**Kick-off: folding twelve-rotor cinema drone with a three-axis gimbal**

Film crews want crane and helicopter shots from a machine that two people can carry out of a van. We expect to build 50 a year.

**Camera**
- Packages up to 7.3 kg. The 3.3 kg reference camera is 202 mm high between its mounting faces, with 1/4-20 sockets to ISO 1222 above and below. Accessories clamp to 15 mm rods.
- Pan endless, roll ±40°, tilt from 40° up to straight down, at 100°/s.
- Rotor vibration must be kept from the camera. Loads must balance fore and aft over at least 150 mm, by hand.

**Flight**
- 44.4 V supply and 3.7 kW in hover with the reference camera, for about 16 minutes to empty.
- Short lifts of 45 kg instead of the camera, at 75 kg all up, with full thrust at least 1.4 times the weight.
- With the camera aboard, it must stay up if any one rotor stops.
- Satellite positioning and a compass that can be trusted.

**Size and mass**
- At most 38 kg ready to film, 2.6 m across the blades and 800 mm high on the ground.
- Camera, lens and matte box at least 80 mm above level ground at any tilt, with roll level.
- Packed, with camera, gimbal and landing gear off but all propellers on: within 1.0 × 1.0 × 1.1 m.
- Folding, and taking off gimbal and landing gear, without tools. Unfolded arms must have no play.

**Environment**
- Outdoors in dry weather, with dust on set.

**Making it**
We have the usual shop for this trade: lathes, printers, CNC mills and routers, a bonding room and an electronics bench. Outside firms supply carbon lay-up, castings, mouldings, sheet metal, extrusions, springs, circuit boards and finishing.

**Design reasoning**

**Twelve rotors inside 2.6 m**

The heavy lift sizes the structure and the camera sizes the day's work. At 75 kg each rotor lifts 75 × 9.81 / 12 = 61 N. I expect full thrust to be about 1.6 times that weight, or 98 N a rotor, which is an estimate until a rotor has been on a thrust stand.

Twelve rotors on twelve arms, in one ring with 76 mm between tips, would fit inside 2.6 m only with propellers of about 474 mm, 2.1 m² of disc in all, and would need twelve hinges. Six coaxial pairs allow 711 mm propellers on a ring of 787.5 mm radius. That is 2,286 mm over the blades and 76 mm between neighbouring tips, with 2.4 m² of disc and six hinges. The lower rotors work in the upper ones' wash, which costs power. In return, a stopped rotor leaves its partner on the same arm. Each pair turns in opposite senses, so its torque cancels.

The motors are bought outrunners of 120 rpm/V, with 2.5 N m rated and 4.8 N m peak torque. Torque follows thrust, so a 30 kg hover takes 4.8 × 24.5 / 98 = 1.2 N m. The 75 kg lift takes 3.0 N m, above the continuous rating, so motor temperature limits its length.

Ideal hover power at 30 kg, over 2.4 m² of disc, is 2.1 kW. The 3.7 kW in the memo therefore asks for 56% overall efficiency. Two 22.2 V, 22 Ah packs in series hold 977 Wh, which lasts 15.8 minutes.

**Short arms, a wide body and two that go up**

Six equal arms from a small hub would each be over 700 mm long. Folded flat, three to each end, they would take over 1.4 m, past the 1.0 m packing limit. I make the body wide at both ends instead, so that the four corner arms are only 344 mm from pivot to rotor. They swing 144° inward, in plane, with their blades turned about 25° off the booms.

The middle arms have no such corner. From knee to rotor they measure 725.5 mm. Folded down they would hit the ground, which is 610 mm below the booms; folded back they would make the package about 1.2 m long. They swing up 85° beside the spine, with their blades turned across the booms; left along them, the blades would make the package about 1.2 m high. Packed size comes to about 900 mm long, 850 wide and 910 high.

The body is a box: 2 mm aluminium floor and roof, 57 mm apart, joined by bonded walls, cross webs and spacers. Carbon plate and tube would save some 40% of their mass at equal thickness. I stay with aluminium because the mass limit allows it with the reference camera and because the boom tips must carry heat away from the speed controllers inside them. At 50 a year no shape earns tooling. The antenna housing and wire clips are printed in nylon powder. Plates are routed, fittings milled or turned from bar, and tubes sawn to length. Inside corners therefore take a cutter's radius.

All booms are 36 × 56 × 1.2 mm box tube in 6063-T6. The long one is critical. A pair at full thrust gives 196 N × 0.664 m = 130 N m at the end of its root fitting, or 39 MPa, where 6063-T6 yields at 170 or more and bears near 70 in fatigue, so strength is ample. Stiffness matters more: about 66 N/mm at the rotor with 2.2 kg there rings at 28 Hz, and sideways at about 20. Hover turns the rotors at about 36 Hz, so they pass through both resonances on spin-up. The propellers must be well balanced.

**Locks without play**

A plain 7.95 mm pin in an 8.2 mm hole, 34 mm from the knee, would let the middle rotor move about 5 mm. I keep the spring pin, which finds the hole and holds the arm, but put it inside a knurled M12 × 1 hand screw with a 90° cone. The cone seats in a countersink and squeezes the arm's root against the far side. Two turns and a pull on the pin free it.

At full thrust the middle lock sees 196 N × 725.5 / 34 = 4.2 kN. The pin alone would carry that at 84 MPa in shear, a fraction of what hardened 420 steel bears. The corner arms turn on flanged bronze bushes over a steel sleeve. At full thrust each bush takes 67 N m / 49 mm = 1.4 kN.

**The camera under the nose**

The gimbal hangs at y −142 mm and the packs sit behind centre at y 160 mm: 5.5 kg × 142 against 5.2 kg × 160 nearly balances. For other loads the gimbal's carriage slides on two 12 mm rails, 135 mm forward and 32 mm back, and is clamped by thumb screws. Eight silicone isolators stand in compression between carriage and deck. A split collar with a thumb screw holds the gimbal, and a spring catch in a ring groove backs it up. Spring contacts carry its supply, so there is no lead to unplug.

Geared gimbal axes would bring backlash into the picture, so all three are direct drives. A 7.3 kg camera set 5 mm off balance needs 0.36 N m; tilt is rated at 0.5 N m, pan and roll at 0.8. With a radius of gyration of 100 mm, the tilt drive's 1.7 N m peak reaches 100°/s in about 0.075 s. The roll drive carries the longest overhang: 85 N at 178 mm from its front bearing, over a 30 mm bearing spacing, puts about 590 N on that 6804. Its static rating is over 2 kN. The cage is made of 15 mm tube, so accessories clamp straight to it.

Upright legs would stand in the gimbal's sweep when the slide is forward. Four 30 × 15 mm tubes lean out at 42° instead, each held on a milled bracket by a thumb screw. The front pair leans straight out sideways, which puts its feet 315 mm ahead of centre, beyond the slide's 277 mm. Turned 17° back, they would stand only 167 mm ahead. With the packs out, both rear arms folded, both front arms open and a 7.3 kg camera forward, the weight lies (9.5 × 277 + 4.4 × 622) / 28.8 = 186 mm ahead, and the craft would tip. At blade height the front legs pass 27 mm outside the rotors.

On the slide, a 45 kg load would hang at least 110 mm off centre. It hangs instead from a milled eye under the centre fitting, with the gimbal off. At full thrust the eye is pulled with 45 × 9.81 × 1.6 = 706 N, or 177 N on each of its four M4 screws. A release hook with its own radio and battery is shackled to it, and a 5 m line below the hook lets the load land first. Hook and line are to come in the box, but aren't in the model yet.

**Current, wires and the compass**

Hover draws 83 A, the heavy lift about 330 A and the drives' peak 720 A for seconds. A 500 A fuse links the packs. Copper bars feed the rear distribution board, and a twisted pair goes on to the front one. The twist cancels most of its field below the compass, which stands on a mast above the spine. Wires run inside the booms, with a loop at each corner fold and a bow before each knee. The speed controllers are glued to aluminium inserts in the boom tips, in the rotor wash.

**Building and servicing**

The floor comes first, with its spacers, centre fitting, lifting eye and middle arms. Boards, sockets, leg brackets, tray and slide follow, then avionics, walls and power links. The corner arms are laid in, and all six arms plugged into the boards, before the roof closes. The corner locks, legs, compass housing and motors come next, then the gimbal, propellers and packs. The yoke's clamps are tightened after the cage has lined up both ends of the tilt axis. Boards tilt out through hatches under the spine plate.

**Verdict against the memo**

- Camera fit, 7.3 kg load and rods: met for size and interfaces, with 202 mm between the camera plates, 1/4-20 screws and 15 mm tube; the load to be tested.
- Gimbal travel: met; pan endless, roll ±45° (40° asked), tilt 45° up (40° asked) to straight down. Speed: to be tested.
- Vibration: to be tested, once isolators are chosen that ring well below the rotors' 36 Hz. Balance travel: met, 167 mm for the 150 asked.
- 44.4 V: met. Hover power and 16 minutes: to be tested; the calculation gives 15.8 at 30 kg, with no reserve, and only about 13, at 4.5 kW, if the craft weighs 34 kg, which would miss both. There, 29 Ah would restore 16 minutes at 4.8 kW: would that do?
- Lift of 45 kg: to be tested. A craft of 34 kg, less 5.5 kg of camera and gimbal, comes to 73.5 kg with the load, which leaves 1.5 kg for hook and line. Packs of 29 Ah would weigh 5.2 × 7 / 22 = 1.7 kg more and use that up, so heavy lifts would still need a set of 22 Ah. The thrust margin of 1.6 is to be tested. Motor torque is 3.0 N m, above the 2.5 continuous rating but below the 4.8 peak, so lifts can only be short, which is all the memo asks. How long is to be tested on the thrust stand, and the flight controller must then be set to warn when that time is up.
- One rotor out: missed for now if its speed controller shorts, as that can blow the main fuse and stop them all. For any other cause, to be tested; its partner's 98 N exceeds the pair's share, 49 N at 30 kg and 62 N at 38 kg. The latter takes 3.0 N m, above the motor's continuous rating, so the test must also show how long it lasts.
- Satellite positioning and compass: to be tested; the two screws just below the receiver are brass, as steel there could mislead the compass.
- Mass: the budget is 30.0 kg; the aluminium may bring it nearer 34, below 38 with the reference camera. A 7.3 kg package makes that 38.0, with nothing to spare, and packs of 29 Ah would make it 39.7, a miss unless plates and tubes go over to carbon, with another way found to cool the speed controllers in the booms. To be weighed.
- Span 2,286 mm of 2,600 and height 719 mm of 800: met. Ground clearance: to be tested; 93 mm at the worst tilt, less some 5 mm as the front legs bend under the weight.
- Packed size: met, about 900 × 850 × 910 mm within 1.0 × 1.0 × 1.1 m. Tool-free folding and removal: met, by hand and thumb screws. If the craft weighs 34 kg, two people carry 28.5 kg without camera and gimbal, about 14 kg each. No play: to be tested.
- Dust: to be tested; all ball bearings are ordered with rubber seals on both sides, in the gimbal of the non-contact kind, which adds no drag.

Several weak spots stay open. The front legs stand at about 60 MPa with the camera but would see about 145 MPa at 75 kg, so a heavy load must always land first, on its line. The clamped knuckle may reach about 205 MPa at full thrust, an estimate to be tested. It is 7075-T6, which yields near 500 MPa, where 6061-T6 would yield near 275; the knuckle's fatigue life is still to be worked out. One string of packs and unfused branches leave single faults that can end a flight. The packs must become two of 44.4 V and 11 Ah in parallel, or 14.5 Ah if 29 in all is agreed, and each pack and speed controller needs a fuse, its rating to be worked out. Folding must go one side at a time, with the camera off. The 45 kg load must hang only from the eye, never from the slide.

Where those fuses and the copper for parallel packs will go is also to be worked out. The model that follows has neither, and that holds up its release.

design.py (build123d, millimetres) builds the pieces and their assembly, and ends with product, the parts list, where each made piece names the folder of its shop programs. Its other words: bodies: what moves as one, the first standing still; joins: how the copies of a body hold; joints: a tree, each at 0 in the pose drawn; stops: copies that meet at the end of a range; springs: their two ends; cables: drawn only; order: each copy with the way it comes from, and how far; show: about six seconds of the product at work; yearly: how many are made in a year; spec: the ratings, loads, sizes and flows of such a product; drives: what moves each axis; tools: tool points with their payload. Part 1 of 4:

FILE: design.py
"""Twelve-rotor folding cinema drone with a three-axis gimbal. x right, y to the tail, z up."""

import math

from build123d import *


# ---- Airframe. Heights count from the middle plane of the booms.
ROTOR_RING, HEIGHT = 787.5, 719
SHEET, SPINE, MOTOR_PLATE = 2, 1.5, 2.5
PLATE = 3
BOOM_W, BOOM_H, BOOM_WALL, BOOM_R = 36, 56, 1.2, 2
BOOM_END = -42  # from the rotor axis
PLAY = 0.1
BAY = BOOM_H + 1  # between floor and roof
FLOOR, ROOF = -BAY / 2, BAY / 2
UNDER, RIDGE = FLOOR - SHEET, ROOF + SHEET + SPINE
CLEAR = {2: 2.4, 3: 3.4, 4: 4.5, 8: 8.5}
EDGE_BREAK = 0.5

# ---- Body plates: right halves, as (x, y, corner radius)
ARCH_NOSE = [(0, -322, 445), (258, -428, 14), (286, -360, 6)]
ARCH_TAIL = [(228, -312, 6), (228, -244, 5), (165, -236, 60), (108, -218, 40)]
WAIST = 122
FLOOR_OUTLINE = [(0, -332, 500), (246, -428, 14), (246, -365, 30), (226, -296, 14), (175, -274, 14), (175, -178, 20), (113, -150, 20), (113, -72, 5), (WAIST, -62, 5),
                 (WAIST, 172, 330), (244, 366, 14), (203, 442, 10), (135, 370, 150)]
FORK_FRONT = 21.5  # the middle booms' roots lie open ahead of it
FORK_TAIL = [(WAIST, FORK_FRONT, 4), (139, 175, 600), (260, 434, 8), (223, 464, 5), (165, 391, 125), (0, 362, 650)]
SPINE_X, SPINE_ENDS = 52, (-346, 358)
PRONG_ROOT = -160  # under the spine the fork plate runs on to the arch
HATCH_X, ARCH_HATCH_Y, FORK_HATCHES = 41, -249, [(-144, -90), (-75, -36), (40, 144), (162, 290), (306, 342)]  # under the spine, for boards, fuse and avionics
ARCH_WINDOWS = [[(54, -278, 4), (146, -278, 4), (162, -303, 4), (54, -303, 4)], [(174, -246, 4), (221, -252, 4), (221, -298, 4)]]
FORK_WINDOWS = [[(54, 320, 4), (84, 320, 10), (100, 360, 4), (54, 360, 4)], [(54, 176, 4), (90, 200, 10), (90, 291, 4), (54, 291, 4)]]
# Rectangular windows: (x0, x1, y0, y1), mirrored; those from x0 < 0 are central
FORK_LIGHTS = [(56, 106, 42, 146)]
ARCH_LIGHTS = [(8, 28, -318, -283)]
SPINE_LIGHTS = [*ARCH_LIGHTS, (8, 28, -250, -228), (8, 28, -200, -152), (8, 28, -140, -100)]
GIMBAL_LEAD_LIGHT = (-12, 12, -262, -248)
FLOOR_LIGHTS = [(56, 86, -328, -305), *[(x, x + 9, -300, -280) for x in (118, 131, 144, 157)], (56, 92, -228, -182), *[(x, x + 9, -228, -182) for x in (97, 111, 125, 139)],
                (56, 104, -146, -128), (56, 104, -120, -76), (56, 112, -66, -38), (8, 28, -140, -100), (56, 108, 126, 156), (56, 112, 176, 232), (56, 92, 242, 288), (54, 92, 308, 358)]
HIDDEN_LIGHTS = [(56, 124, -260, -238), (56, 112, -174, -156), (76, 112, -26, 22), (100, 114, 44, 116), (128, 164, 310, 346), (-26, 26, -232, -178),
                 (-20, 20, -92, -58), (-60, 60, -14, 14), (-26, 26, 132, 170), (-26, 26, 178, 232), GIMBAL_LEAD_LIGHT]  # in the floor
WALL_X, WEB_X, WEB_Y = 48, 168, (-268, 298)  # shear walls and cross webs, bonded to floor and roof
FRONT_WALL_TABS, REAR_WALL_TABS, WEB_TABS = (-245, -190, -125, -60), (60, 150, 250), (-110, 0, 110)
FRONT_WALL_LIGHTS = [(-257, -237), (-223, -181), (-167, -132), (-118, -86), (-72, -42)]
REAR_WALL_LIGHTS = [(42, 68), (82, 130), (144, 167), (181, 223), (237, 283)]
WEB_LIGHTS = [(-40, 40), (58, 82), (90, 114), (122, 158)]
TAB, TAB_RELIEF, WALL_LIGHT_H = 20, 3.2, 42
SPACER_D, SPACER_THREAD = 8, 11
FRONT_SPACERS = [(35, -335), (35, -257)]
FORK_SPACERS = [(35, -152), (29, -82)]
REAR_SPACERS = [(112, 33), (112, 166), (35, 152), (44, 350)]

# ---- Front and rear folds. Arm frame: pivot at the origin, x to the rotor; the boom swings toward +y
ARM = 344
FRONT_SPLAY, REAR_SPLAY, FOLD = 31, 36, 144
STOW = (25, 24)  # stowed blades stand off their booms, front and rear, and so pass the legs and one another
PRESS, RUN, SEAT_FIT = 0.03, 0.05, 0.02  # the drives' bearing seats are N7
INSERT_GAP, BEVEL, INSERT_WEB, LEAD_IN = 0.15, 1, 3, 1  # the inserts clear the tube's tolerance and its inside corners
INSERT_W, INSERT_H = (size - 2 * (BOOM_WALL + INSERT_GAP) for size in (BOOM_W, BOOM_H))
PIVOT_D, SLEEVE_D, BUSH_D, BUSH_L, BUSH_FLANGE_D = 8, 11, 13, 4, 17
BUSH_FLANGE = (BAY - INSERT_H) / 2 - PLAY  # the flanges stand proud of the boom, and take the thrust
ROOT_TAIL, BOOM_START, ROOT_END, ROOT_CHANNEL_H, SECTOR_R = -48, 44, 84, INSERT_H - 2 * BUSH_L, 34
ROOT_SCREWS, ROOT_WEB = [(64, z) for z in (-16, 16)], 4  # the web carries the lock's squeeze from flange to flange
STOP = (-(INSERT_W / 2 + SPACER_D / 2 * (1 - math.cos(math.radians(FOLD)))) / math.sin(math.radians(FOLD)), SPACER_D / 2)
LOCK_RADIUS = 28
LOCK = (-LOCK_RADIUS * math.sin(math.radians(FOLD / 2)), LOCK_RADIUS * math.cos(math.radians(FOLD / 2)))
SHOE, POST_SEAT, POST_SCREW_HOLE = 10, 3.5, 4.2

# ---- Middle folds: the arms swing up beside the spine
KNEE_X, KNEE_Z, RISE = 62, 16, 85
NOSE_X, NOSE_R, FORK_END, KNUCKLE_X, SPIGOT_END, CROSS_SCREW_X = 20, 40, 58, 80, 124, 110
KNUCKLE_CHANNEL_W, KNUCKLE_CHANNEL_TOP = 21, 21.5  # walls and top carry the lock's squeeze
KNEE_BUSH_D, KNEE_FLANGE_D, KNEE_FLANGE = 10, 14, 2
KNEE_LOCK_R, KNEE_LOCK_ANGLE = 34, -95
KNEE_LOCK, KNEE_FOLDED_LOCK = ((KNEE_X + KNEE_LOCK_R * math.cos(a), KNEE_Z + KNEE_LOCK_R * math.sin(a)) for a in map(math.radians, (KNEE_LOCK_ANGLE, KNEE_LOCK_ANGLE - RISE)))
CHEEK_X, CHEEK = 70, 12
CHEEK_IN = BOOM_W / 2 + PLAY
CHEEK_Y, CHEEK_OUT = CHEEK_IN + CHEEK / 2, CHEEK_IN + CHEEK
CHEEK_SCREW_X, BLOCK_X = 26, 38
CHEEK_LIGHTS = [(-20, 20, -23.5, 21), (25, 47, -15, 15)]
EYE_BASE, EYE_T, EYE_DROP, EYE_D = 6, 10, 36, 12  # for the release hook's shackle
PRONG_X = KNEE_X - (INSERT_H / 2 - KNEE_Z) / math.sin(math.radians(RISE)) + (ROOF - KNEE_Z) / math.tan(math.radians(RISE))  # the fork plate's edge stops the raised arm

# ---- Clamping lock: a hand screw with a cone, and a spring pin in it. Nose of the housing at z = 0, pin toward +z
LOCK_D, LOCK_OUT, LOCK_STROKE = 8, 7.5, 8
LOCK_SLACK_D = LOCK_D + 2 * PLAY  # where a stop or a clamp sets the place
LOCK_THREAD, LOCK_THREAD_L, LOCK_BODY_D, LOCK_BORE_L, LOCK_L = 12, 16, 16, 24, 28
GRIP_D, CONE_TIP_D, CONE_SEAT_D = 18, 8.6, 10.4  # 90 degree cone and seat
CLAMP_TURNS, THREAD_TURNS = 2, 15  # to free the arm; to take the lock out
CONE_SINK = (CONE_SEAT_D - CONE_TIP_D) / 2
CATCH_D, CATCH_OUT, CATCH_THREAD_L = 5, 4, 11.5
LOCK_HEAD, LOCK_STEM_D, KNOB_H, CATCH_KNOB_H, LOCK_FLATS_L = 7, 5, 10, 26, 8
SPRING_D, SPRING_WIRE, SPRING_COILS, SPRING_FREE = 7.6, 0.7, 7, 22
SPRING_FITTED = LOCK_BORE_L - LOCK_HEAD

# ---- Arm tips: rotor axis at the origin, x outward
TIP_R, TIP_BACK = 55, -68
TIP_POST, TIP_POST_D, TIP_POST_THREAD, TIP_EAR, TIP_EAR_D = (28, 42), 6, 9, (-44, 32), 15
VENT_RADII, VENT_W, TIP_LIGHT_D = (21, 45), 12, 22
TIP_INSERT_L, CHANNEL_H, TIP_SCREWS = 44, 40, [(x, y) for x in (-49, -61) for y in (-8, 8)]
PHASE_X, PHASE_PITCH, MOTOR_PLUG = -25, 5, (17, 7, 12)
ESC, ESC_X = (70, 26, 15), -84  # inside the boom
MOTOR_D, MOTOR_BASE_D, MOTOR_BASE, CAN_TOP, CAP_TOP, MOTOR_H = 86, 80, 7, 38, 52, 58
MOTOR_PCD, MOTOR_BOSS_D, MOTOR_SHAFT_D, MOTOR_BEARINGS_Z = 40, 34, 15, (5, 33)  # inside
STATOR_D, STATOR_Z, STATOR_H, SLOTS, POLES = 76, 13, 22, 24, 28
PROP_R, HUB_D, HUB_H, PROP_PILOT, PROP_PCD, COVER_D, COVER, COVER_BORE = 355.5, 32, 10, 10, 20, 30, 3, 6  # 28 in propeller
# Blade stations: radius, leading edge, trailing edge, thickness, blade angle (216 mm pitch, washed out toward the root)
BLADE = [(13, 9, -9, 8, 0), (30, 11, -11, 7.5, 4), (52, 15, -18, 7.5, 8), (78, 19, -30, 7, 10), (108, 20, -33, 6.5, 11), (165, 19, -30, 5.5, 10),
         (235, 16, -23, 4.2, 8), (300, 11, -16, 3, 6.5), (346, 7, -9, 1.8, 6), (PROP_R, 2, -4, 1.2, 6)]
# Where the blades stand, upper and lower, for the arms in the order of ARMS
PROP_ANGLES = [(28, 30), (154, 152), (138, 137), (39, 40), (85, 90), (91, 86)]
# 1 turns anticlockwise seen from above. All upper rotors do; the lower ones must all turn the other way, so that each pair's torque cancels
SENSES = [1, -1] * 6

# ---- Power and avionics
BOARD, BOARD_T, BOARD_Y, BOARD_HOLES, BOARD_LIFT, BOARD_SPACER_D = 80, 3.2, 205, 33, 6, 6
BOARD_TOP = FLOOR + BOARD_LIFT + BOARD_T
XT60, XT60_PLUG, XT60_NOSE, XT60_PITCH, XT60_PIN_D = (15.5, 8.1, 10), (15.5, 8.1, 20), 7.7, 7.2, 2.7  # XT60 connector, one to each speed controller
OUTLET_EDGE, SIDE_OUTLETS, MIDDLE_OUTLETS = 39, (6, -12), (2, 20)  # the sockets' shoulders; lower controller, then upper
TERMINAL, TERMINAL_AT, TERMINAL_PIN_D, AUX_PLUG, SENSE_PLUG = (16, 16, 14), (15, 26), 10, (-20, -33), (-34.5, 19)
BUS_Z = BOARD_TOP + TERMINAL[2]
LINK_W, LINK_T, LUG_L, LUG_SPLAY, BARREL_D, FUSE_BLADE, BUS_THREAD = 16, 3, 38, 12, 11, 2, 13  # 48 mm2 of copper
ARM_WIRE, TRUNK_WIRE, PACK_WIRE = 4, 10.3, 13  # 12 AWG, 25 mm2 and 50 mm2, in silicone
LEVELS, SIGNAL_LEVEL, SIGNAL_WIRE = (-4.6, -0.4, 3.8, 8), -8.2, 2.2  # the wires of one arm lie above one another: minus, plus, plus, minus
TRUNK_Z, TWISTS, TWIST_EASE = BUS_Z + (LINK_T + BARREL_D) / 2, 4.5, 30
CLIP, LANE_X, LANE_CLIP, TRUNK_CLIP_Y = 6, 140, 16, 50
PACK, PACK_Y, TRAY_TOP = (90, 200, 65), 160, -112
TRAY_ENDS, TRAY_POSTS, STRAP_Y, STRAP_W, STRAP = (42, 276), [(70, 50), (14, 268)], (117, 217), 25, 1.2
POWER_MOUTH_Z = UNDER - PLATE
POWER_SOCKET, POWER_PLUG, POWER_Y, POWER_PITCH, POWER_SCREW_X = (44, 22, BUS_Z - POWER_MOUTH_Z), (44, 22, 22), 322, 22, 15.5
POWER_X = 25.4  # the holes of a MEGA fuse are 50.8 apart
# Cased modules: size, then the middle of the face that is taped down
MODULES = {"Flight controller": ((54, 39, 14.9), (0, 108)), "Inertial unit": ((30.5, 41.3, 26.3), (-29, 63)), "Power unit": ((27.6, 39.5, 9.8), (78, 84)),
           "Avionics regulator": ((32, 56, 16), (-78, 84)), "Gimbal regulator": ((56, 30, 16), (0, -296)), "Overlay module": ((40, 24, 9), (-80, -290)),
           "Video sender": ((40, 24, 12), (80, -290)), "Pilot camera": ((26, 22, 26), (0, -341)), "Status light": ((30, 30, 7.9), (-165, 282)),
           "Battery monitor": ((36, 20, 14), (0, 284))}
MAST_Y, MAST_D, MAST_H, MAST_BORE, MAST_SCREW_X = -70, 24, 50, 6, 8
CUP_D, CUP_FOOT_D, CUP_H, CUP_MOUTH, DOME_D, DOME_H, SHELL = 96, 74, 21, 70, 76, 6, 2
RECEIVER_D, RECEIVER_H = 62, 14.3
STANCE = HEIGHT - (RIDGE + MAST_H + CUP_H + DOME_H)  # from the ground to the booms' middle plane

# ---- Legs. Leg frame: the leg's axis meets the floor's underside at the origin, x the way it leans
LEG_ROOTS = [(180, -315, 0), (113, 324, 84)]  # x, y, bearing: clear of the rotors, the folding arms and the gimbal's sweep
LEG_LEAN, LEG_H, LEG_W, LEG_WALL, LEG_R = 42, 30, 15, 1.5, 2
TONGUE_H, TONGUE_W = (size - 2 * (LEG_WALL + PLAY) for size in (LEG_H, LEG_W))
LEG_START, LEG_SCREW_AT, TONGUE_END = 30, 44, 92  # along the leg
HAUNCH, HAUNCH_LIGHTS, LEG_LIGHT_D, SHOULDER_RELIEF, TONGUE_BEVEL = 26, (-32, -7, 11), 12, 4.4, 0.5
FIN, FIN_SCREWS, HEEL_SCREWS, HEEL, HEEL_DEPTH, TOE = (-70, -36), (-64, -42), (-79, -20), -85, 14, 29
FOOT_R, FOOT_WALL, FOOT_CUFF, FOOT_GRIP = 18, 3, 24, 0.2
LEG_END = (STANCE + UNDER - FOOT_R) / math.cos(math.radians(LEG_LEAN))

# ---- Slide, isolated carriage and quick release
TUBE_WALL, ROD_WALL = 1.5, 1
RAIL_X, RAIL_Z, RAIL_D, RAIL_ENDS = 57, -46, 12, (-356, -31)
HANGER, HANGER_X, HANGER_SCREW_X, HANGER_UNDER = 10, 67, 20, -56
HANGER_LIGHTS = [(-14, 14, -44, -35), (26, 46, -44, -35)]
NOSE_TRUSS = [(39, -50, 4.2), (38, -64, 3), (30, -68, 4.2), (28, -86, 4)]
NOSE_WINDOWS = [[(-15, -49, 2.2), (15, -49, 2.2), (0, -65, 2.2)], [(-17, -82, 2.2), (17, -82, 2.2), (0, -69, 2.2)]]
NOSE_SIDE_WINDOWS = [[(4, -67, 2.2), (21, -49, 2.2), (35, -52, 2.2), (26, -64, 2.2), (24, -82, 2.2)]]
PAN_Y, SLIDER_Y, SLIDER, SLIDER_SCREW_X, SLIDER_CLAMP_X, SLIDER_EAR = -142, 63, 12, 30, 69, 75
SLIDE = (RAIL_ENDS[0] + HANGER - (PAN_Y - SLIDER_Y - SLIDER / 2), RAIL_ENDS[1] - HANGER - (PAN_Y + SLIDER_Y + SLIDER / 2))
DECK_UNDER, ISOLATOR_D, ISOLATOR_H = -58, 15, 20  # isolators, collar and plug
CARRIAGE_TOP = DECK_UNDER - ISOLATOR_H
ISOLATORS = [(x, y) for x in (-50, 50) for y in (-47, -19, 19, 47)]
PLUG_D, COLLAR_D, COLLAR_H, COLLAR_SCREWS, COLLAR_CLAMP_Y, EAR = 48, 60, 18, (40, 130, 225), -35, 6
CATCH_NOSE, CATCH_GROOVE, CATCH_DEPTH, PLUG_CONE = PLUG_D / 2 + 1, CATCH_D + 2 * PLAY, 3.2, (3.6, 4.5)
CONTACT_D, CONTACT_H, PAD_D, PAD_H, PAD_SINK = 20, 8, 18, 3, 0.5  # spring contacts in the deck meet rings on the plug
THUMB_THREAD, THUMB_SHANK, THUMB_HEAD_D, THUMB_HEAD = 18, 53, 16, 10
SLIT, SLIP_RING_D, SLIP_RING_L, SLIP_RING_Z, PLUG_SEAT = 1.5, 12.5, 26, -25, 10.5

# ---- Gimbal drive: face of the output flange at z = 0, housing toward -z
DRIVE_D, DRIVE_L, DRIVE_PCD, DRIVE_NOSE_D, DRIVE_BARREL_D, DRIVE_RIM = 76, 56, 70, 56, 68, 12.5
FLANGE_D, FLANGE, FLANGE_PCD, PILOT_D, PILOT_H = 52, 6, 30, 18, 1.5
SHAFT_D, SHAFT_BORE, SHAFT_END, RING_D, RACE_W, LIP_D, COLLET_D = 20, SLIP_RING_D + PLAY, -48.5, 32, 7, 29, 23.5
FRONT_RACE, REAR_RACE, HOUSING_END = -7, -37, -38
TORQUE_STATOR_D, TORQUE_ROTOR_D, STACK_TOP, STACK_H, END_TURNS = 64, 39, -18.5, 14, 2.5
COVER_FLOOR, COVER_RECESS_D, NUT_H, ENCODER_PCD, WIRE_HOLE_R = REAR_RACE - RACE_W, 62, 4, 42, 27
NOTCH_W, GROOVE_W, GROOVE_DEPTH, NUT_D, FLATS_DEPTH = 16, 4.4, 3.5, 26, 1
VENT_D, VENT_PCD = 5, 40
TILT_D, TILT_PCD, TILT_STATOR_D, TILT_ROTOR_D, TILT_RECESS_D, TILT_LEAD_Z = 62, 56, 50, 30, 49, -34.3  # the tilt drive has a smaller motor on the same shaft and bearings
TILT_GROMMET_D, TILT_WALL = 4.5, (TILT_D - TILT_STATOR_D) / 2
STOP_PIN_D, STOP_PIN_R, ROLL_GROOVE, TILT_GROOVE, TILT_SHAFT_TURN = 4, 22, (44, 136), (224, 361), 245

# ---- Gimbal frame
PAN_Z = DECK_UNDER - COLLAR_H
TUBE_D, MOUNT_DISC, MOUNT_OFFSET, MOUNT_H, MOUNT_L, MOUNT_CLAMP_X = 25, 4, 18.5, 34, 32, 21
TUBE_X = 3  # each mount holds its tube off centre, so the roll axis lies toward the tilt drive's weight
ROLL_X = 2 * TUBE_X
PAN_TUBE_Z = PAN_Z - DRIVE_L - MOUNT_OFFSET
TILT_Y, TILT_Z, TILT_UP = -192, -360, 20
YOKE_DEPTH, BEAM, YOKE_X, YOKE_TUBE_D = 153, 14, 155, 16
BEAM_FRONT = TILT_Y + YOKE_DEPTH
ROLL_Y = BEAM_FRONT + BEAM
POST_Y = ROLL_Y + DRIVE_L + MOUNT_OFFSET
ELBOW_W, ELBOW_LEG, ELBOW_SOCKET = 31, 42, 26
PAN_TUBE_FRONT, POST_BOTTOM, KEEPER = PAN_Y - 42, TILT_Z - 42, 14  # a screw across each end keeps the tube in a slack clamp
MOUNT_SCREWS, MOUNT_SINK = [(MOUNT_CLAMP_X, y) for y in (-8, 8)], 4.5
YOKE_CLAMP_X, YOKE_EAR = YOKE_X + 12, 11
BEAM_OUTLINE = [(14, 24, 18), (31, 6, 10), (YOKE_X - 16, 6, 10), (YOKE_X - 8, YOKE_EAR, 6), (YOKE_CLAMP_X + 4.5, YOKE_EAR, 1), (YOKE_CLAMP_X + 4.5, -YOKE_EAR, 1),
                (YOKE_X - 1, -YOKE_EAR, 8.5), (YOKE_X - 11, -37, 8), (35, -49, 30)]
BEAM_WINDOWS = [[(33, 1, 3.2), (139, 1, 3.2), (84, -38, 3.2)], [(144, 0, 3.2), (140, -32, 3.2), (90, -38, 3.2)], [(28, -1, 3.2), (79, -39, 3.2), (28, -44, 3.2)]]
BEAM_LIGHT = (-23, 23, -44, -22)
BRACKET, BRACKET_REACH, BRACKET_SOCKET, NECK, SLEEVE_OUT_D = 22, 58, 22, 5, 21
IDLER_D, IDLER_RACE, IDLER_SEAT_D, IDLER_LIP_D, IDLER_FIT, AXLE_FLANGE_D = 34, 152, 22, 19, 0.01, 40  # the idler's seat is bored to an M6 fit
ROD_D, CAGE_X, CAGE_Y, CAGE_ENDS, CAGE_BARS = 15, 125, -15, (-140, 130), (-122, 112)  # 15 mm cinema rods
CLAMP, CLAMP_EAR, CORNER_REACH, CORNER_SOCKET = 20, 13, 30, 19
BAR_END = CAGE_X - CORNER_REACH + CORNER_SOCKET - 0.5  # short of the sockets' floors: the uprights set the width
TILT_FACE = CAGE_X + CLAMP / 2
AXLE_NUT_Z = TILT_FACE - IDLER_RACE - RACE_W
SHOE_W, SHOE_HOLE_Y, SHOE_SCREW_X = 50, 1, 17
LEAD_HOLE_D, BEAM_HOLE_D, COUNTERBORE_D, WIRE_HOLE_D, AXLE_D = 9, 16, 8, 6, 8
CAMERA_PLATE, CAMERA_HEEL, CAMERA_SCREWS_Y = 6, 90, (40, 70)
CAMERA_THREAD, CAMERA_SOCKET, CAMERA_SCREW_L = 6.35, 5.5, CAMERA_PLATE + 4.5  # ISO 1222 tripod connection, 1/4-20 UNC
CAMERA_BASE, CAMERA_TOP = CAGE_BARS[0] + CLAMP / 2 + CAMERA_PLATE, CAGE_BARS[1] - CLAMP / 2 - CAMERA_PLATE
CAMERA_Y, CAMERA_Z = -8, 7  # where the camera balances on the tilt axis
LENS_MOUNT, LENS_FRONT, HOOD_FRONT, LENS_D = -12, -98, -138, 86
HOOD_WINDOW, HOOD_MOUTH, HOOD_RING_D = (-38, 38, -30, 28), (-74, 88, -62, 30), 94  # left, right, bottom, top: its top flag is off
BAYONET_D, BAYONET_L = 54, 10
CONTROLLER, CONTROLLER_TOP, VIDEO_LINK, CAGE_SENSOR = (64, 22, 76), -152, (50, 18, 66), (30, 18, 8)
LEAD_D, BUNDLE_W, TIE_W, PAN_TIES_Y, YOKE_TIES_Z = 2.5, 11.4, 3.6, (-66, -20), (52, 66)

UP = (Align.CENTER, Align.CENTER, Align.MIN)
DOWN = (Align.CENTER, Align.CENTER, Align.MAX)
FLIP = Rot(180, 0, 0)
MOTOR_MOUTH = Plane((ESC[0] / 2, 0, ESC[2] / 2), (0, 1, 0), (-1, 0, 0)).location  # on a speed controller


# ---- Places
def polar(radius, angle):
    return radius * math.cos(math.radians(angle)), radius * math.sin(math.radians(angle))


def ring(diameter, count=4, start=45):
    return [polar(diameter / 2, start + 360 * k / count) for k in range(count)]


def both(points):
    """The points, each followed by its mirror image in x."""
    return [(side * p[0], *p[1:]) for p in points for side in (1, -1)]


def spot(place, *point):
    return (place * Pos(*point)).position


# The arms: name, bearing of the rotor from the centre, heading of the boom, sense of the fold
ARMS = [("front right", -60, FRONT_SPLAY - 90, 1), ("front left", -120, -FRONT_SPLAY - 90, -1), ("rear right", 60, 90 - REAR_SPLAY, -1),
        ("rear left", 120, 90 + REAR_SPLAY, 1), ("middle right", 0, 0, 1), ("middle left", 180, 180, 1)]
TIPS = [Pos(*polar(ROTOR_RING, bearing)) * Rot(0, 0, heading) for _, bearing, heading, _ in ARMS]
PIVOTS = [tip * Pos(-ARM, 0, 0) * (Location() if arm[3] > 0 else FLIP) for tip, arm in zip(TIPS[:4], ARMS)]
KNEES = [Rot(0, 0, arm[2]) for arm in ARMS[4:]]
PIVOT_XY, STOP_XY, LOCK_XY = ([tuple(spot(p, *at))[:2] for p in PIVOTS] for at in ((0, 0), STOP, LOCK))
CHEEK_SCREWS = both([(CHEEK_SCREW_X, -CHEEK_Y), (CHEEK_SCREW_X, CHEEK_Y)])
HANGERS_Y = (RAIL_ENDS[0] + HANGER / 2, RAIL_ENDS[1] - HANGER / 2)
HANGER_SCREWS = both([(HANGER_SCREW_X, y) for y in HANGERS_Y])
BOARD_SCREWS = both([(BOARD_HOLES, side * BOARD_Y + d) for side in (1, -1) for d in (-BOARD_HOLES, BOARD_HOLES)])
LEGS = [Pos(side * x, y, UNDER) * Rot(0, 0, 90 + side * (bearing - 90)) for x, y, bearing in LEG_ROOTS for side in (1, -1)]
LEG_AXIS = Rot(0, 180 - LEG_LEAN, 0)  # z down the leg
FOOT_SCREWS, HEAD_SCREWS = ([tuple(spot(leg, x, 0))[:2] for leg in LEGS for x in screws] for screws in (HEEL_SCREWS, FIN_SCREWS))
POWER_SCREWS = both([(POWER_X + side * POWER_SCREW_X, POWER_Y) for side in (1, -1)])
POWER_LIGHT = tuple(middle + side * (size / 2 + 2 * PLAY) for middle, size in zip((POWER_X, POWER_Y), POWER_SOCKET[1::-1]) for side in (-1, 1))
LINK_POLE, FUSE_POLE = ((POWER_X, POWER_Y + side * POWER_PITCH / 2) for side in (-1, 1))
TERMINAL_XY = (TERMINAL_AT[0], BOARD_Y + TERMINAL_AT[1])
LINK_SPAN = math.dist(LINK_POLE, TERMINAL_XY)
FRONT_WALL, REAR_WALL = (WEB_Y[0] + SHEET / 2, -CHEEK_OUT), (CHEEK_OUT, WEB_Y[1] - SHEET / 2)
SPACERS = both(FRONT_SPACERS + FORK_SPACERS + REAR_SPACERS)
COLLAR_XY = [polar((COLLAR_D + PLUG_D) / 4, angle) for angle in COLLAR_SCREWS]


# ---- Sketch helpers
def rounded(corners):
    """A face from (x, y, radius) corners."""
    points, spans = [Vector(x, y) for x, y, _ in corners], []
    for k, here in enumerate(points):
        back, ahead = (points[k - 1] - here).normalized(), (points[(k + 1) % len(points)] - here).normalized()
        radius, half = corners[k][2], math.radians(back.get_angle(ahead)) / 2
        run = radius / math.tan(half)
        spans.append((here + back * run, here + (back + ahead).normalized() * (radius / math.sin(half) - radius), here + ahead * run))
    edges = []
    for (start, middle, end), following in zip(spans, spans[1:] + spans[:1]):
        if (end - start).length > 1e-6:
            edges.append(Edge.make_three_point_arc(start, middle, end))
        edges.append(Edge.make_line(end, following[0]))
    face = Face(Wire(edges))
    return face if face.normal_at().Z > 0 else -face


def mirrored(half):
    return rounded([*half, *[(-x, y, r) for x, y, r in reversed(half) if x]])


def oblong(x0, x1, y0, y1, radius=4):
    return rounded([(x0, y0, radius), (x1, y0, radius), (x1, y1, radius), (x0, y1, radius)])


def lights(windows):
    return [oblong(*xs, y0, y1) for x0, x1, y0, y1 in windows for xs in {(x0, x1), (-x1, -x0)}]


def window_pairs(windows):
    return [rounded([(side * x, y, r) for x, y, r in window]) for window in windows for side in (1, -1)]


def tab_slot():
    """Along x; a cross cut at each end leaves a flat for the tab to bear on."""
    width = SHEET + 2 * PLAY
    with BuildSketch() as slot:
        Rectangle(TAB + PLAY - width, width)
        with Locations(*both([((TAB + PLAY - width) / 2, 0)])):
            SlotOverall(2 * width, width, rotation=90)
    return slot.sketch


def wall_slots(tabs):
    return [Pos(x, y) * Rot(0, 0, 90) * tab_slot() for x, y in both([(WALL_X, y) for y in tabs])]


def web_slots(y):
    return [Pos(x, y) * tab_slot() for x in WEB_TABS]


def section(points):
    """Half a section, as (radius, z) corners, ready to revolve about z."""
    return Face(Wire.make_polygon([(r, 0, z) for r, z in points]))


def holes(plane, points, diameter, depth):
    """Holes into the piece being built, from a plane whose normal points out of it."""
    with Locations(plane), Locations(*points):
        Cylinder(diameter / 2, depth, align=DOWN, mode=Mode.SUBTRACT)


def bores(plane, points, diameter, depth, ends=1):
    """Holes that take a fit, with a lead-in at the mouth or at both ends."""
    holes(plane, points, diameter, depth)
    with Locations(plane), Locations(*points), Locations(*[Location(), Pos(0, 0, -depth) * FLIP][:ends]):
        Cone(diameter / 2, diameter / 2 + EDGE_BREAK, EDGE_BREAK, align=DOWN, mode=Mode.SUBTRACT)


def cone_seats(plane, points):
    """Countersinks that take the cone of a clamping lock."""
    with Locations(plane), Locations(*points):
        Cone(LOCK_SLACK_D / 2, CONE_SEAT_D / 2, (CONE_SEAT_D - LOCK_SLACK_D) / 2, align=DOWN, mode=Mode.SUBTRACT)


def level(z, up=1):
    return Plane((0, 0, z), (1, 0, 0), (0, 0, up))


def flat_piece(outline, windows, drilled, thickness=SHEET):
    """A routed plate: its outline, less windows and {diameter: places} of holes."""
    with BuildPart() as plate:
        with BuildSketch():
            add(outline)
            for window in windows:
                add(window, mode=Mode.SUBTRACT)
            for diameter, places in drilled.items():
                with Locations(*places):
                    Circle(diameter / 2, mode=Mode.SUBTRACT)
        extrude(amount=thickness)
    return plate.part


def round_tube(diameter, wall, length):
    with BuildPart() as tube:
        with BuildSketch():
            Circle(diameter / 2)
            Circle(diameter / 2 - wall, mode=Mode.SUBTRACT)
        extrude(amount=length)
    return tube.part


def pillar(diameter, length, thread, depth):
    """A round spacer, tapped at both ends."""
    with BuildPart() as post:
        Cylinder(diameter / 2, length, align=UP)
        chamfer(post.edges().filter_by(GeomType.CIRCLE), 0.3)
        holes(level(length), [(0, 0)], thread, depth)
        holes(level(0, -1), [(0, 0)], thread, depth)
    return post.part


# ---- Body
def within(points, x=1000, y=(-1000, 1000)):
    return [p for p in points if abs(p[0]) < x and y[0] < p[1] < y[1]]


def roof_holes(screws, arms):
    return {CLEAR[4]: screws, POST_SCREW_HOLE: STOP_XY[arms], PIVOT_D + RUN: PIVOT_XY[arms]}


def make_arch_plate():
    windows = window_pairs(ARCH_WINDOWS) + lights(ARCH_LIGHTS) + web_slots(WEB_Y[0]) + wall_slots(FRONT_WALL_TABS[:1])
    hatch = [(HATCH_X, ARCH_TAIL[-1][1], 1), (HATCH_X, ARCH_HATCH_Y, 4)]
    return flat_piece(mirrored(ARCH_NOSE + ARCH_TAIL + hatch), windows, roof_holes(both(FRONT_SPACERS) + HEAD_SCREWS[:4], slice(0, 2)))


def make_fork_plate():
    """Its two prongs butt against the arch, so that the roof is unbroken under the spine."""
    prong = [(HATCH_X, PRONG_ROOT, 4), (HATCH_X, ARCH_TAIL[-1][1], 1), (PRONG_X, ARCH_TAIL[-1][1], 1), (PRONG_X, FORK_FRONT, 3.2)]
    windows = window_pairs(FORK_WINDOWS) + lights(FORK_LIGHTS + [(-HATCH_X, HATCH_X, *ends) for ends in FORK_HATCHES])
    slots = web_slots(WEB_Y[1]) + wall_slots(FRONT_WALL_TABS[1:] + REAR_WALL_TABS)
    screws = both(FORK_SPACERS + REAR_SPACERS) + CHEEK_SCREWS + HEAD_SCREWS[4:]
    return flat_piece(mirrored(prong + FORK_TAIL), windows + slots, roof_holes(screws, slice(2, 4)))


def make_spine_plate():
    outline = oblong(-SPINE_X, SPINE_X, *SPINE_ENDS, 8)
    drilled = {CLEAR[4]: within(SPACERS + CHEEK_SCREWS, SPINE_X), CLEAR[3]: both([(MAST_SCREW_X, MAST_Y)]), MAST_BORE: [(0, MAST_Y)]}
    return flat_piece(outline, lights(SPINE_LIGHTS), drilled, SPINE)


def make_floor_plate():
    fins = [Pos(0, 0, -UNDER) * leg * oblong(FIN[0] - 3, FIN[1] + 3, -TONGUE_W / 2 - 2 * PLAY, TONGUE_W / 2 + 2 * PLAY, 3.2) for leg in LEGS]
    slots = [slot for y in WEB_Y for slot in web_slots(y)] + wall_slots(FRONT_WALL_TABS + REAR_WALL_TABS)
    drilled = {CLEAR[4]: SPACERS + CHEEK_SCREWS + HANGER_SCREWS + FOOT_SCREWS + both(TRAY_POSTS), CLEAR[3]: BOARD_SCREWS + POWER_SCREWS,
               PIVOT_D + RUN: PIVOT_XY, SPACER_D + 0.5: STOP_XY, LOCK_THREAD + 0.5: LOCK_XY}
    return flat_piece(mirrored(FLOOR_OUTLINE), lights([*FLOOR_LIGHTS, *HIDDEN_LIGHTS, POWER_LIGHT]) + fins + slots, drilled)


def tabbed_wall(ends, tabs, openings):
    """An upright plate whose tabs stand in floor and roof."""
    with BuildPart() as wall:
        with BuildSketch():
            with Locations((sum(ends) / 2, 0)):
                Rectangle(ends[1] - ends[0], BAY)
            with Locations(*[(at, 0) for at in tabs]):
                Rectangle(TAB, BAY + 2 * (SHEET - 0.2))
                with GridLocations(TAB + TAB_RELIEF, BAY, 2, 2):
                    Circle(TAB_RELIEF / 2, mode=Mode.SUBTRACT)
            for start, end in openings:
                add(oblong(start, end, -WALL_LIGHT_H / 2, WALL_LIGHT_H / 2, 5), mode=Mode.SUBTRACT)
        extrude(amount=SHEET)
    return wall.part


def make_front_wall():
    return tabbed_wall(FRONT_WALL, FRONT_WALL_TABS, FRONT_WALL_LIGHTS)


def make_rear_wall():
    return tabbed_wall(REAR_WALL, REAR_WALL_TABS, REAR_WALL_LIGHTS)


def make_cross_web():
    return tabbed_wall((-WEB_X, WEB_X), WEB_TABS, {span for a, b in WEB_LIGHTS for span in ((a, b), (-b, -a))})


def make_spacer():
    return pillar(SPACER_D, BAY, 4, SPACER_THREAD)


def make_stop_post():
    """Reaches through the floor into the hinge shoe, which sets it to pivot and lock."""
    return pillar(SPACER_D, BAY + SHEET + POST_SEAT, 4, SPACER_THREAD)


def make_tray_post():
    return pillar(SPACER_D, UNDER - TRAY_TOP, 4, SPACER_THREAD)


def make_board_spacer():
    return round_tube(BOARD_SPACER_D, (BOARD_SPACER_D - CLEAR[3]) / 2, BOARD_LIFT)


def make_wire_clip():
    """Takes the pull of the fold off the plugs: the wires snap past the lips of its slot. Lying flat, y up."""
    r, high, foot = ARM_WIRE / 2, LEVELS[-1], (Align.CENTER, Align.MIN)
    with BuildPart() as clip:
        with BuildSketch():
            with Locations((0, FLOOR)):
                Rectangle(ARM_WIRE + 6, high + ARM_WIRE - FLOOR, align=foot)
                Rectangle(ARM_WIRE + 16, 2, align=foot)
            add(oblong(-r, r, SIGNAL_LEVEL, high + r, r - PLAY), mode=Mode.SUBTRACT)
            with Locations((0, SIGNAL_LEVEL)):
                SlotOverall(2 * SIGNAL_WIRE + 1.2, SIGNAL_WIRE + 0.8, mode=Mode.SUBTRACT)
            with Locations((0, high)):
                Trapezoid(0.7 * ARM_WIRE, 2 * ARM_WIRE, 96, align=foot, mode=Mode.SUBTRACT)
        extrude(amount=CLIP / 2, both=True)
    return clip.part


def make_trunk_clip():
    """A saddle for the twisted pair; the signal leads pass under it. Lying flat, y up."""
    r, foot = TRUNK_WIRE + 0.5, (Align.CENTER, Align.MIN)
    with BuildPart() as clip:
        with BuildSketch():
            with Locations((0, FLOOR)):
                Rectangle(2 * r + 5, TRUNK_Z + r - FLOOR, align=foot)
            with Locations((0, TRUNK_Z)):
                Circle(r, mode=Mode.SUBTRACT)
                Rectangle(r + 1, r, align=foot, mode=Mode.SUBTRACT)
            add(oblong(-r, r, FLOOR + 2, TRUNK_Z - r - 2.5, 2), mode=Mode.SUBTRACT)
        extrude(amount=CLIP / 2, both=True)
    return clip.part


def make_bus_link():
    """Bare copper bar, tinned, from a power socket to the rear board."""
    with BuildPart() as link:
        Box(LINK_SPAN + LINK_W, LINK_W, LINK_T)
        holes(level(LINK_T / 2), both([(LINK_SPAN / 2, 0)]), CLEAR[8], LINK_T)
    return link.part


def cheek(locks):
    """One side of the centre fitting, lying flat: x across the craft, y up."""
    foot = [(CHEEK_X, FLOOR, 8)] if locks else [(WALL_X + 4, FLOOR, 4), (CHEEK_X, KNEE_Z - 10, 10)]
    with BuildPart() as plate:
        with BuildSketch():
            add(mirrored([*foot, (CHEEK_X, ROOF - 4, 8), (WALL_X, ROOF, 20)]))
            for window in lights(CHEEK_LIGHTS):
                add(window, mode=Mode.SUBTRACT)
        extrude(amount=CHEEK)
        bores(level(CHEEK), both([(KNEE_X, KNEE_Z)]), PIVOT_D, CHEEK)
        if locks:
            holes(level(CHEEK), both([KNEE_LOCK]), LOCK_THREAD, CHEEK)
        for side in (1, -1):
            holes(Plane((0, side * ROOF, CHEEK / 2), (1, 0, 0), (0, side, 0)), both([(CHEEK_SCREW_X, 0)]), 4, 10)
    return plate.part


def make_lock_cheek():
    return cheek(True)


def make_plain_cheek():
    return cheek(False)


def make_stop_block():
    """Bonded under the fork plate: the noses of the lowered middle arms come up against it, and their pins drop in."""
    return flat_piece(oblong(-BLOCK_X, BLOCK_X, 0.5 - CHEEK_IN, CHEEK_IN - 0.5, 3), [], {})


def make_lifting_eye():
    """Screwed through the floor into the centre fitting, for heavy loads; z = 0 is the floor's underside."""
    with BuildPart() as eye:
        with BuildSketch():
            add(oblong(-34, 34, 0.5 - CHEEK_OUT, CHEEK_OUT - 0.5, 6))
        extrude(amount=-EYE_BASE)
        with BuildSketch(Plane.XZ):
            add(oblong(-14, 14, -EYE_DROP, -1, 4))
        extrude(amount=EYE_T / 2, both=True)
        holes(level(0), CHEEK_SCREWS, CLEAR[4], EYE_BASE)
        holes(Plane.XZ.offset(EYE_T / 2), [(0, EYE_D + 2 - EYE_DROP)], EYE_D, EYE_T)
    return eye.part


def on_leg(across, along):
    """A point of the leg's upright plane, as (x, z); across counts toward its upper side."""
    point = spot(LEG_AXIS, -across, 0, along)
    return point.X, point.Z


def make_leg_bracket(bevel=TONGUE_BEVEL):
    """Its fin stands through the floor and leads the leg's bending into floor and roof; the leg slides onto its tongue, up to the shoulder. Lying flat, y up."""
    h, top, (inner, outer), lean = TONGUE_H / 2, BAY + SHEET, FIN, math.radians(LEG_LEAN)
    crotch = (HAUNCH - h * math.sin(lean)) / math.cos(lean)
    heel = [(HEEL, 0, 1), (HEEL, -HEEL_DEPTH, 3), (inner + 8, -HEEL_DEPTH, 10), (outer, -HAUNCH, 20)]
    tongue = [(*on_leg(across, along), r) for across, along, r in ((-h, crotch, 6.2), (-h, TONGUE_END, 3), (h, TONGUE_END, 3), (h, LEG_START, 0), (h + 7, LEG_START, 1))]
    with BuildPart() as bracket:
        with BuildSketch():
            add(rounded([*heel, *tongue, (TOE, 0, 1), (outer, 0, 3.2), (outer, top, 1), (inner, top, 1), (inner, 0, 3.2)]))
            with Locations(on_leg(h, LEG_START + SHOULDER_RELIEF / 2)):
                Circle(SHOULDER_RELIEF / 2, mode=Mode.SUBTRACT)
            add(oblong(inner + 7, outer - 7, 12, top - 14, 5), mode=Mode.SUBTRACT)
            add(rounded([(*on_leg(across, along), 4) for across, along in ((-5, 54), (5, 54), (8, TONGUE_END - 6), (-8, TONGUE_END - 6))]), mode=Mode.SUBTRACT)
        extrude(amount=TONGUE_W / 2, both=True)
        if bevel:
            chamfer([edge for face in bracket.faces().filter_by(Axis.Z) for edge in face.edges()], bevel)
        holes(level(TONGUE_W / 2), [(x, -HAUNCH / 2) for x in HAUNCH_LIGHTS], LEG_LIGHT_D, TONGUE_W)
        holes(level(TONGUE_W / 2), [on_leg(0, LEG_SCREW_AT)], 4, TONGUE_W)
        for height, places in ((0, HEEL_SCREWS), (top, FIN_SCREWS)):
            holes(Plane((0, height, 0), (1, 0, 0), (0, 1, 0)), [(x, 0) for x in places], 4, 9)
    return bracket.part


def make_leg():
    """Along z, from the floor's underside; a thumb screw holds it on its bracket."""
    with BuildPart() as leg:
        with BuildSketch(level(LEG_START)):
            RectangleRounded(LEG_H, LEG_W, LEG_R)
            RectangleRounded(LEG_H - 2 * LEG_WALL, LEG_W - 2 * LEG_WALL, LEG_R - LEG_WALL, mode=Mode.SUBTRACT)
        extrude(amount=LEG_END - LEG_START)
        holes(Plane.XZ.offset(LEG_W / 2), [(0, LEG_SCREW_AT)], CLEAR[4], LEG_W)
    return leg.part


def make_foot():
    """A round-soled cap; the leg's end is at z = 0."""
    with BuildPart() as foot:
        with BuildSketch(Plane.XZ):
            Circle(FOOT_R)
            Rectangle(2 * FOOT_R, FOOT_CUFF, align=(Align.CENTER, Align.MAX))
        extrude(amount=LEG_W / 2 + FOOT_WALL, both=True)
        with BuildSketch():
            RectangleRounded(LEG_H - 2 * FOOT_GRIP, LEG_W - 2 * FOOT_GRIP, LEG_R)
        extrude(amount=-FOOT_CUFF, mode=Mode.SUBTRACT)
    return foot.part


def make_battery_tray():
    """The packs slide in from the sides, between its posts."""
    outline = oblong(-PACK[0], PACK[0], *TRAY_ENDS, 8)
    return flat_piece(outline, lights([(14, 72, y, y + 52) for y in (70, 134, 198)]), {CLEAR[4]: both(TRAY_POSTS)}, PLATE)


def make_antenna_mast():
    r, neck, c = MAST_D / 2, 7, EDGE_BREAK
    with BuildPart() as mast:
        revolve(section([(MAST_BORE / 2, 0), (r - c, 0), (r, c), (r, 22), (neck, 27), (neck, MAST_H - 15), (r, MAST_H - 10), (r, MAST_H - c), (r - c, MAST_H), (MAST_BORE / 2, MAST_H)]), Axis.Z)
        holes(level(0, -1), both([(MAST_SCREW_X, 0)]), 3, 7.5)
        holes(level(MAST_H), both([(MAST_SCREW_X, 0)]), 3, 7.5)
    return mast.part


def make_antenna_cup():
    foot, rim = CUP_FOOT_D / 2, CUP_D / 2
    with BuildPart() as cup:
        revolve(section([(MAST_BORE / 2, 0), (foot, 0), (rim, CUP_H - 7), (rim, CUP_H - 3), (rim - 3, CUP_H), (CUP_MOUTH / 2, CUP_H), (CUP_MOUTH / 2, CUP_H - SHELL),
                         (rim - 4, CUP_H - SHELL), (rim - SHELL, CUP_H - 6), (foot, PLATE), (MAST_BORE / 2, PLATE)]), Axis.Z)
        with Locations(level(PLATE)), Locations(*both([(MAST_SCREW_X, 0)])):
            CounterSinkHole(CLEAR[3] / 2, 3.45, PLATE, 90)
    return cup.part


def make_antenna_dome():
    rim, lip = DOME_D / 2, CUP_MOUTH / 2 - 0.3
    with BuildPart() as dome:
        with BuildSketch(Plane.XZ):
            with BuildLine():
                Polyline((rim, 1), (rim, 0), (lip, 0), (lip, -SHELL), (lip - SHELL, -SHELL), (lip - SHELL, 0))
                TangentArc((0, DOME_H - SHELL), (lip - SHELL, 0), tangent=(1, 0))
                Line((0, DOME_H - SHELL), (0, DOME_H))
                TangentArc((0, DOME_H), (rim, 1), tangent=(1, 0))
            make_face()
        revolve(axis=Axis.Z)
    return dome.part


# ---- Arms
def boom(start, rotor):
    """The tube along x, with the holes for the motor plates."""
    with BuildPart() as tube:
        with BuildSketch(Plane.YZ.offset(start)):
            RectangleRounded(BOOM_W, BOOM_H, BOOM_R)
            RectangleRounded(BOOM_W - 2 * BOOM_WALL, BOOM_H - 2 * BOOM_WALL, BOOM_R - BOOM_WALL, mode=Mode.SUBTRACT)
        extrude(amount=rotor + BOOM_END - start)
        holes(level(BOOM_H / 2), [(rotor + x, y) for x, y in TIP_SCREWS], CLEAR[4], BOOM_H)
    return tube.part


def make_short_boom():
    with BuildPart() as tube:
        add(boom(BOOM_START, ARM))
        holes(Plane.XZ.offset(BOOM_W / 2), ROOT_SCREWS, CLEAR[3], BOOM_WALL)
    return tube.part


def make_long_boom():
    with BuildPart() as tube:
        add(boom(KNUCKLE_X, ROTOR_RING))
        holes(Plane.XZ.offset(BOOM_W / 2), [(CROSS_SCREW_X, 0)], CLEAR[4], BOOM_W)
    return tube.part


def channel(height, web):
    """Opens the insert being built toward +y, for the wires."""
    with Locations((0, web - INSERT_W / 2, 0)):
        Box(2 * ARM, 2 * SECTOR_R, height, align=(Align.CENTER, Align.MIN, Align.CENTER), mode=Mode.SUBTRACT)


def bevel_long_edges(start, end, bevel):
    if bevel:
        with BuildSketch(Plane.YZ.offset(start)) as diamond:
            RegularPolygon((INSERT_W + INSERT_H) / 2 - bevel, 4)
        extrude(diamond.sketch, amount=end - start, mode=Mode.INTERSECT)


def make_root_insert(bevel=BEVEL):
    """Its tail and its flank meet the stop post; the lock pin rides on the sector from the open hole to the folded one."""
    w = INSERT_W / 2
    with BuildPart() as insert:
        with BuildSketch() as plan:
            Circle(SECTOR_R)
            Rectangle(2 * SECTOR_R, SECTOR_R, align=(Align.CENTER, Align.MAX), mode=Mode.SUBTRACT)
            add(rounded([(ROOT_TAIL, 0, 2), (ROOT_TAIL, -w, 2), (ROOT_END, -w, 2), (ROOT_END, w, 2), (0, w, 0), (0, 0, 0)]))
            fillet([v for v in plan.vertices() if abs(math.hypot(v.X, v.Y) - SECTOR_R) < 0.01 and -0.01 < v.Y < w + 0.01], 6.2)
        extrude(amount=INSERT_H / 2, both=True)
        if bevel:
            chamfer([edge for face in insert.faces().filter_by(Axis.Z) for edge in face.edges()], bevel)
        channel(ROOT_CHANNEL_H, ROOT_WEB)
        bores(level(INSERT_H / 2), [(0, 0)], BUSH_D, INSERT_H, 2)
        holes(level(INSERT_H / 2), both([LOCK]), LOCK_SLACK_D, INSERT_H)
        for side in (1, -1):
            cone_seats(level(side * INSERT_H / 2, side), both([(LOCK[0], side * LOCK[1])]))
        holes(Plane.XZ.offset(w), ROOT_SCREWS, 3, ROOT_WEB)
    return insert.part

def make_tip_insert(bevel=BEVEL):
    """Takes the motor plates' screws, and leads both speed controllers' heat into boom and plates, which lie in the rotor wash."""
    start = BOOM_END - TIP_INSERT_L
    with BuildPart() as insert:
        with Locations((start + TIP_INSERT_L / 2, 0, 0)):
            Box(TIP_INSERT_L, INSERT_W, INSERT_H)
        chamfer(insert.edges().filter_by(Axis.Y), LEAD_IN)
        bevel_long_edges(start, BOOM_END, bevel)
        channel(CHANNEL_H, INSERT_WEB)
        with BuildSketch(Plane.XZ):
            add(oblong(start + 8, BOOM_END - 8, 5 - CHANNEL_H / 2, CHANNEL_H / 2 - 5, 8))
        extrude(amount=INSERT_W, mode=Mode.SUBTRACT)
        holes(level(INSERT_H / 2), TIP_SCREWS, 4, INSERT_H)
    return insert.part


def make_knuckle(bevel=BEVEL):
    """Root of a middle arm, open below and forked at its nose for the wires; the lock pin rides on its side from the open hole to the folded one."""
    top, nose_top = INSERT_H / 2, ROOF - SHEET
    side = [(NOSE_X, -top, NOSE_R), (SPIGOT_END - LEAD_IN, -top, 0), (SPIGOT_END, LEAD_IN - top, 0), (SPIGOT_END, top - LEAD_IN, 0), (SPIGOT_END - LEAD_IN, top, 0),
            (BLOCK_X + 12, top, 0), (BLOCK_X + 2, nose_top, 0), (NOSE_X, nose_top, 3)]
    with BuildPart() as knuckle:
        with BuildSketch(Plane.XZ):
            add(rounded(side))
        extrude(amount=BOOM_W / 2, both=True)
        with Locations((KNUCKLE_X, INSERT_W / 2 + BOOM_WALL, 0), (KNUCKLE_X, -INSERT_W / 2 - BOOM_WALL, 0)):
            Box(SPIGOT_END, 2 * BOOM_WALL, BOOM_H, align=(Align.MIN, Align.CENTER, Align.CENTER), mode=Mode.SUBTRACT)
        bevel_long_edges(NOSE_X, SPIGOT_END, bevel)
        with Locations((0, 0, KNUCKLE_CHANNEL_TOP)):
            Box(3 * SPIGOT_END, KNUCKLE_CHANNEL_W, BOOM_H, align=DOWN, mode=Mode.SUBTRACT)
        Box(2 * FORK_END, KNUCKLE_CHANNEL_W, BOOM_H, mode=Mode.SUBTRACT)
        front = Plane.XZ.offset(BOOM_W / 2)
        bores(front.offset(-KNEE_FLANGE), [(KNEE_X, KNEE_Z)], KNEE_BUSH_D, BOOM_W - 2 * KNEE_FLANGE, 2)
        holes(front, [KNEE_LOCK, KNEE_FOLDED_LOCK], LOCK_SLACK_D, BOOM_W)
        for way in (1, -1):
            cone_seats(Plane((0, -way * BOOM_W / 2, 0), (1, 0, 0), (0, -way, 0)), [(x, way * z) for x, z in (KNEE_LOCK, KNEE_FOLDED_LOCK)])
        holes(front, [(CROSS_SCREW_X, 0)], 4, BOOM_W)
        for face in (front, front.offset(KNEE_FLANGE - BOOM_W)):
            holes(face, [(KNEE_X, KNEE_Z)], KNEE_FLANGE_D + 0.5, KNEE_FLANGE)
    return knuckle.part


def flanged_bush(journal, diameter, flange_d, thickness):
    bore, seat, flange = (journal + RUN) / 2, (diameter + PRESS) / 2, flange_d / 2
    with BuildPart() as bush:
        revolve(section([(bore, -BUSH_L), (seat - 0.3, -BUSH_L), (seat, 0.6 - BUSH_L), (seat, 0), (flange, 0), (flange, thickness), (bore + 0.3, thickness), (bore, thickness - 0.3)]), Axis.Z)
    return bush.part


def make_pivot_bush():
    return flanged_bush(SLEEVE_D, BUSH_D, BUSH_FLANGE_D, BUSH_FLANGE)


def make_knee_bush():
    return flanged_bush(PIVOT_D, KNEE_BUSH_D, KNEE_FLANGE_D, KNEE_FLANGE)


def make_pivot_sleeve():
    """Holds floor and roof apart when the pivot bolt is tight, so that the arm keeps its end play."""
    with BuildPart() as sleeve:
        Cylinder(SLEEVE_D / 2, BAY, align=UP)
        chamfer(sleeve.edges().filter_by(GeomType.CIRCLE), 0.3)
        holes(level(BAY), [(0, 0)], PIVOT_D + RUN, BAY)
    return sleeve.part


def make_hinge_shoe():
    """Lies under the floor, either side up, and holds pivot bolt, stop post and lock at their distances."""
    with BuildPart() as shoe:
        with BuildSketch():
            add(rounded([(9, -8, 7), (9, 9, 7), (LOCK[0], 20, 14), (STOP[0] - 7, 11, 6), (STOP[0] - 7, -3, 6)]))
        extrude(amount=SHOE / 2, both=True)
        bores(level(SHOE / 2), [(0, 0)], PIVOT_D, SHOE, 2)
        holes(level(SHOE / 2), [STOP], CLEAR[4], SHOE)
        for side in (1, -1):
            bores(level(side * SHOE / 2, side), [(STOP[0], side * STOP[1])], SPACER_D + RUN, POST_SEAT)
        holes(level(SHOE / 2), [LOCK], LOCK_THREAD, SHOE)
    return shoe.part


def pin_housing(nose, thread_l, body):
    """Half its section: a threaded stem, and a bore for pin and spring."""
    thread, relief, c = LOCK_THREAD / 2, LOCK_THREAD / 2 - 0.75, EDGE_BREAK
    return section([(LOCK_D / 2, 0), *nose(relief, thread), (thread, 2 - thread_l), (relief, 2 - thread_l), (relief, -thread_l), (body, -thread_l),
                    (body, c - LOCK_L), (body - c, -LOCK_L), (LOCK_STEM_D / 2 + PLAY, -LOCK_L), (LOCK_STEM_D / 2 + PLAY, -LOCK_BORE_L), (LOCK_D / 2, -LOCK_BORE_L)])


def make_lock_housing():
    """A knurled hand screw. Its cone seats in the arm's root and squeezes it against the far plate, which takes out all play; the shoulder stays clear."""
    tip = CONE_TIP_D / 2
    with BuildPart() as housing:
        revolve(pin_housing(lambda relief, thread: [(tip, 0), (relief, tip - relief), (relief, -2.5), (thread, -3.25)], LOCK_THREAD_L, GRIP_D / 2), Axis.Z)
    return housing.part


def make_catch_housing():
    body = LOCK_BODY_D / 2
    with BuildPart() as housing:
        revolve(pin_housing(lambda relief, thread: [(relief, 0), (thread, -0.75)], CATCH_THREAD_L, body), Axis.Z)
        with Locations(*both([(body, 0, -LOCK_L)])):
            Box(2 * FLATS_DEPTH, LOCK_BODY_D, LOCK_FLATS_L, align=UP, mode=Mode.SUBTRACT)  # spanner flats
    return housing.part


def plunger(nose, stock):
    """Hardened and tempered, then ground on its head; stock is what the lathe leaves there."""
    head, guide, stem, step, end = (LOCK_D - RUN) / 2 + stock, SPRING_D / 2 - SPRING_WIRE - PLAY, LOCK_STEM_D / 2, LOCK_STROKE - LOCK_BORE_L, 1 - LOCK_L - KNOB_H
    with BuildPart() as pin:
        revolve(section([*nose(head), (head, -LOCK_HEAD), (guide, -LOCK_HEAD), (guide, step), (stem, step), (stem, -LOCK_L), (1.5, -LOCK_L), (1.5, -LOCK_L - 1.5),
                         (2, -LOCK_L - 1.5), (2, end + 0.5), (1.5, end), (0, end)]), Axis.Z)
    return pin.part


def make_lock_pin(stock=0):
    """Its tapered nose finds the hole."""
    return plunger(lambda head: [(0, LOCK_OUT), (head - stock - 0.75, LOCK_OUT), (head, LOCK_OUT - 1.5 - 2 * stock)], stock)


def make_catch_pin(stock=0):
    """The plug's cone pushes its short nose back, and it drops into the ring groove."""
    r = CATCH_D / 2
    return plunger(lambda head: [(0, CATCH_OUT), (r - 0.6, CATCH_OUT), (r, CATCH_OUT - 0.6), (r, EDGE_BREAK), (head, EDGE_BREAK)], stock)


def pull_knob(height):
    r, c = LOCK_BODY_D / 2, EDGE_BREAK
    with BuildPart() as knob:
        revolve(section([(0, 0), (r - 3, 0), (r - 3, 7 - height), (r, 5 - height), (r, c - height), (r - c, -height), (0, -height)]), Axis.Z)
        holes(level(0), [(0, 0)], 4, KNOB_H + 1)
    return knob.part


def make_lock_knob():
    return pull_knob(KNOB_H)


def make_catch_knob():
    """Long enough to stand clear of the carriage."""
    return pull_knob(CATCH_KNOB_H)


def make_lock_spring():
    return round_tube(SPRING_D, SPRING_WIRE, SPRING_FITTED)


def make_motor_plate():
    with BuildSketch() as outline:
        Circle(TIP_R)
        add(mirrored([(TIP_R, 0, 0), (TIP_R, 33, 60), (25, -TIP_BACK, 30)]).rotate(Axis.Z, 90))
    phases = oblong(PHASE_X - 4, PHASE_X + 4, -2 * PHASE_PITCH, 2 * PHASE_PITCH, 3.5)
    drilled = {CLEAR[4]: ring(MOTOR_PCD) + TIP_SCREWS, CLEAR[3]: [(TIP_POST[0], side * TIP_POST[1]) for side in (1, -1)],
               TIP_EAR_D: [(TIP_EAR[0], side * TIP_EAR[1]) for side in (1, -1)], TIP_LIGHT_D: [(0, 0)]}
    vents = [oblong(*VENT_RADII, -VENT_W / 2, VENT_W / 2).rotate(Axis.Z, angle) for angle in (-90, 0, 90)]
    return flat_piece(outline.sketch, [phases, *vents], drilled, MOTOR_PLATE)


def make_tip_post():
    return pillar(TIP_POST_D, BOOM_H, 3, TIP_POST_THREAD)


def make_prop_cover():
    with BuildPart() as cover:
        Cylinder(COVER_D / 2, COVER, align=UP)
        chamfer(cover.edges().sort_by(Axis.Z)[-1], 1)
        holes(level(COVER), both([(PROP_PCD / 2, 0)]), CLEAR[4], COVER)
        holes(level(COVER), [(0, 0)], COVER_BORE, COVER)
    return cover.part
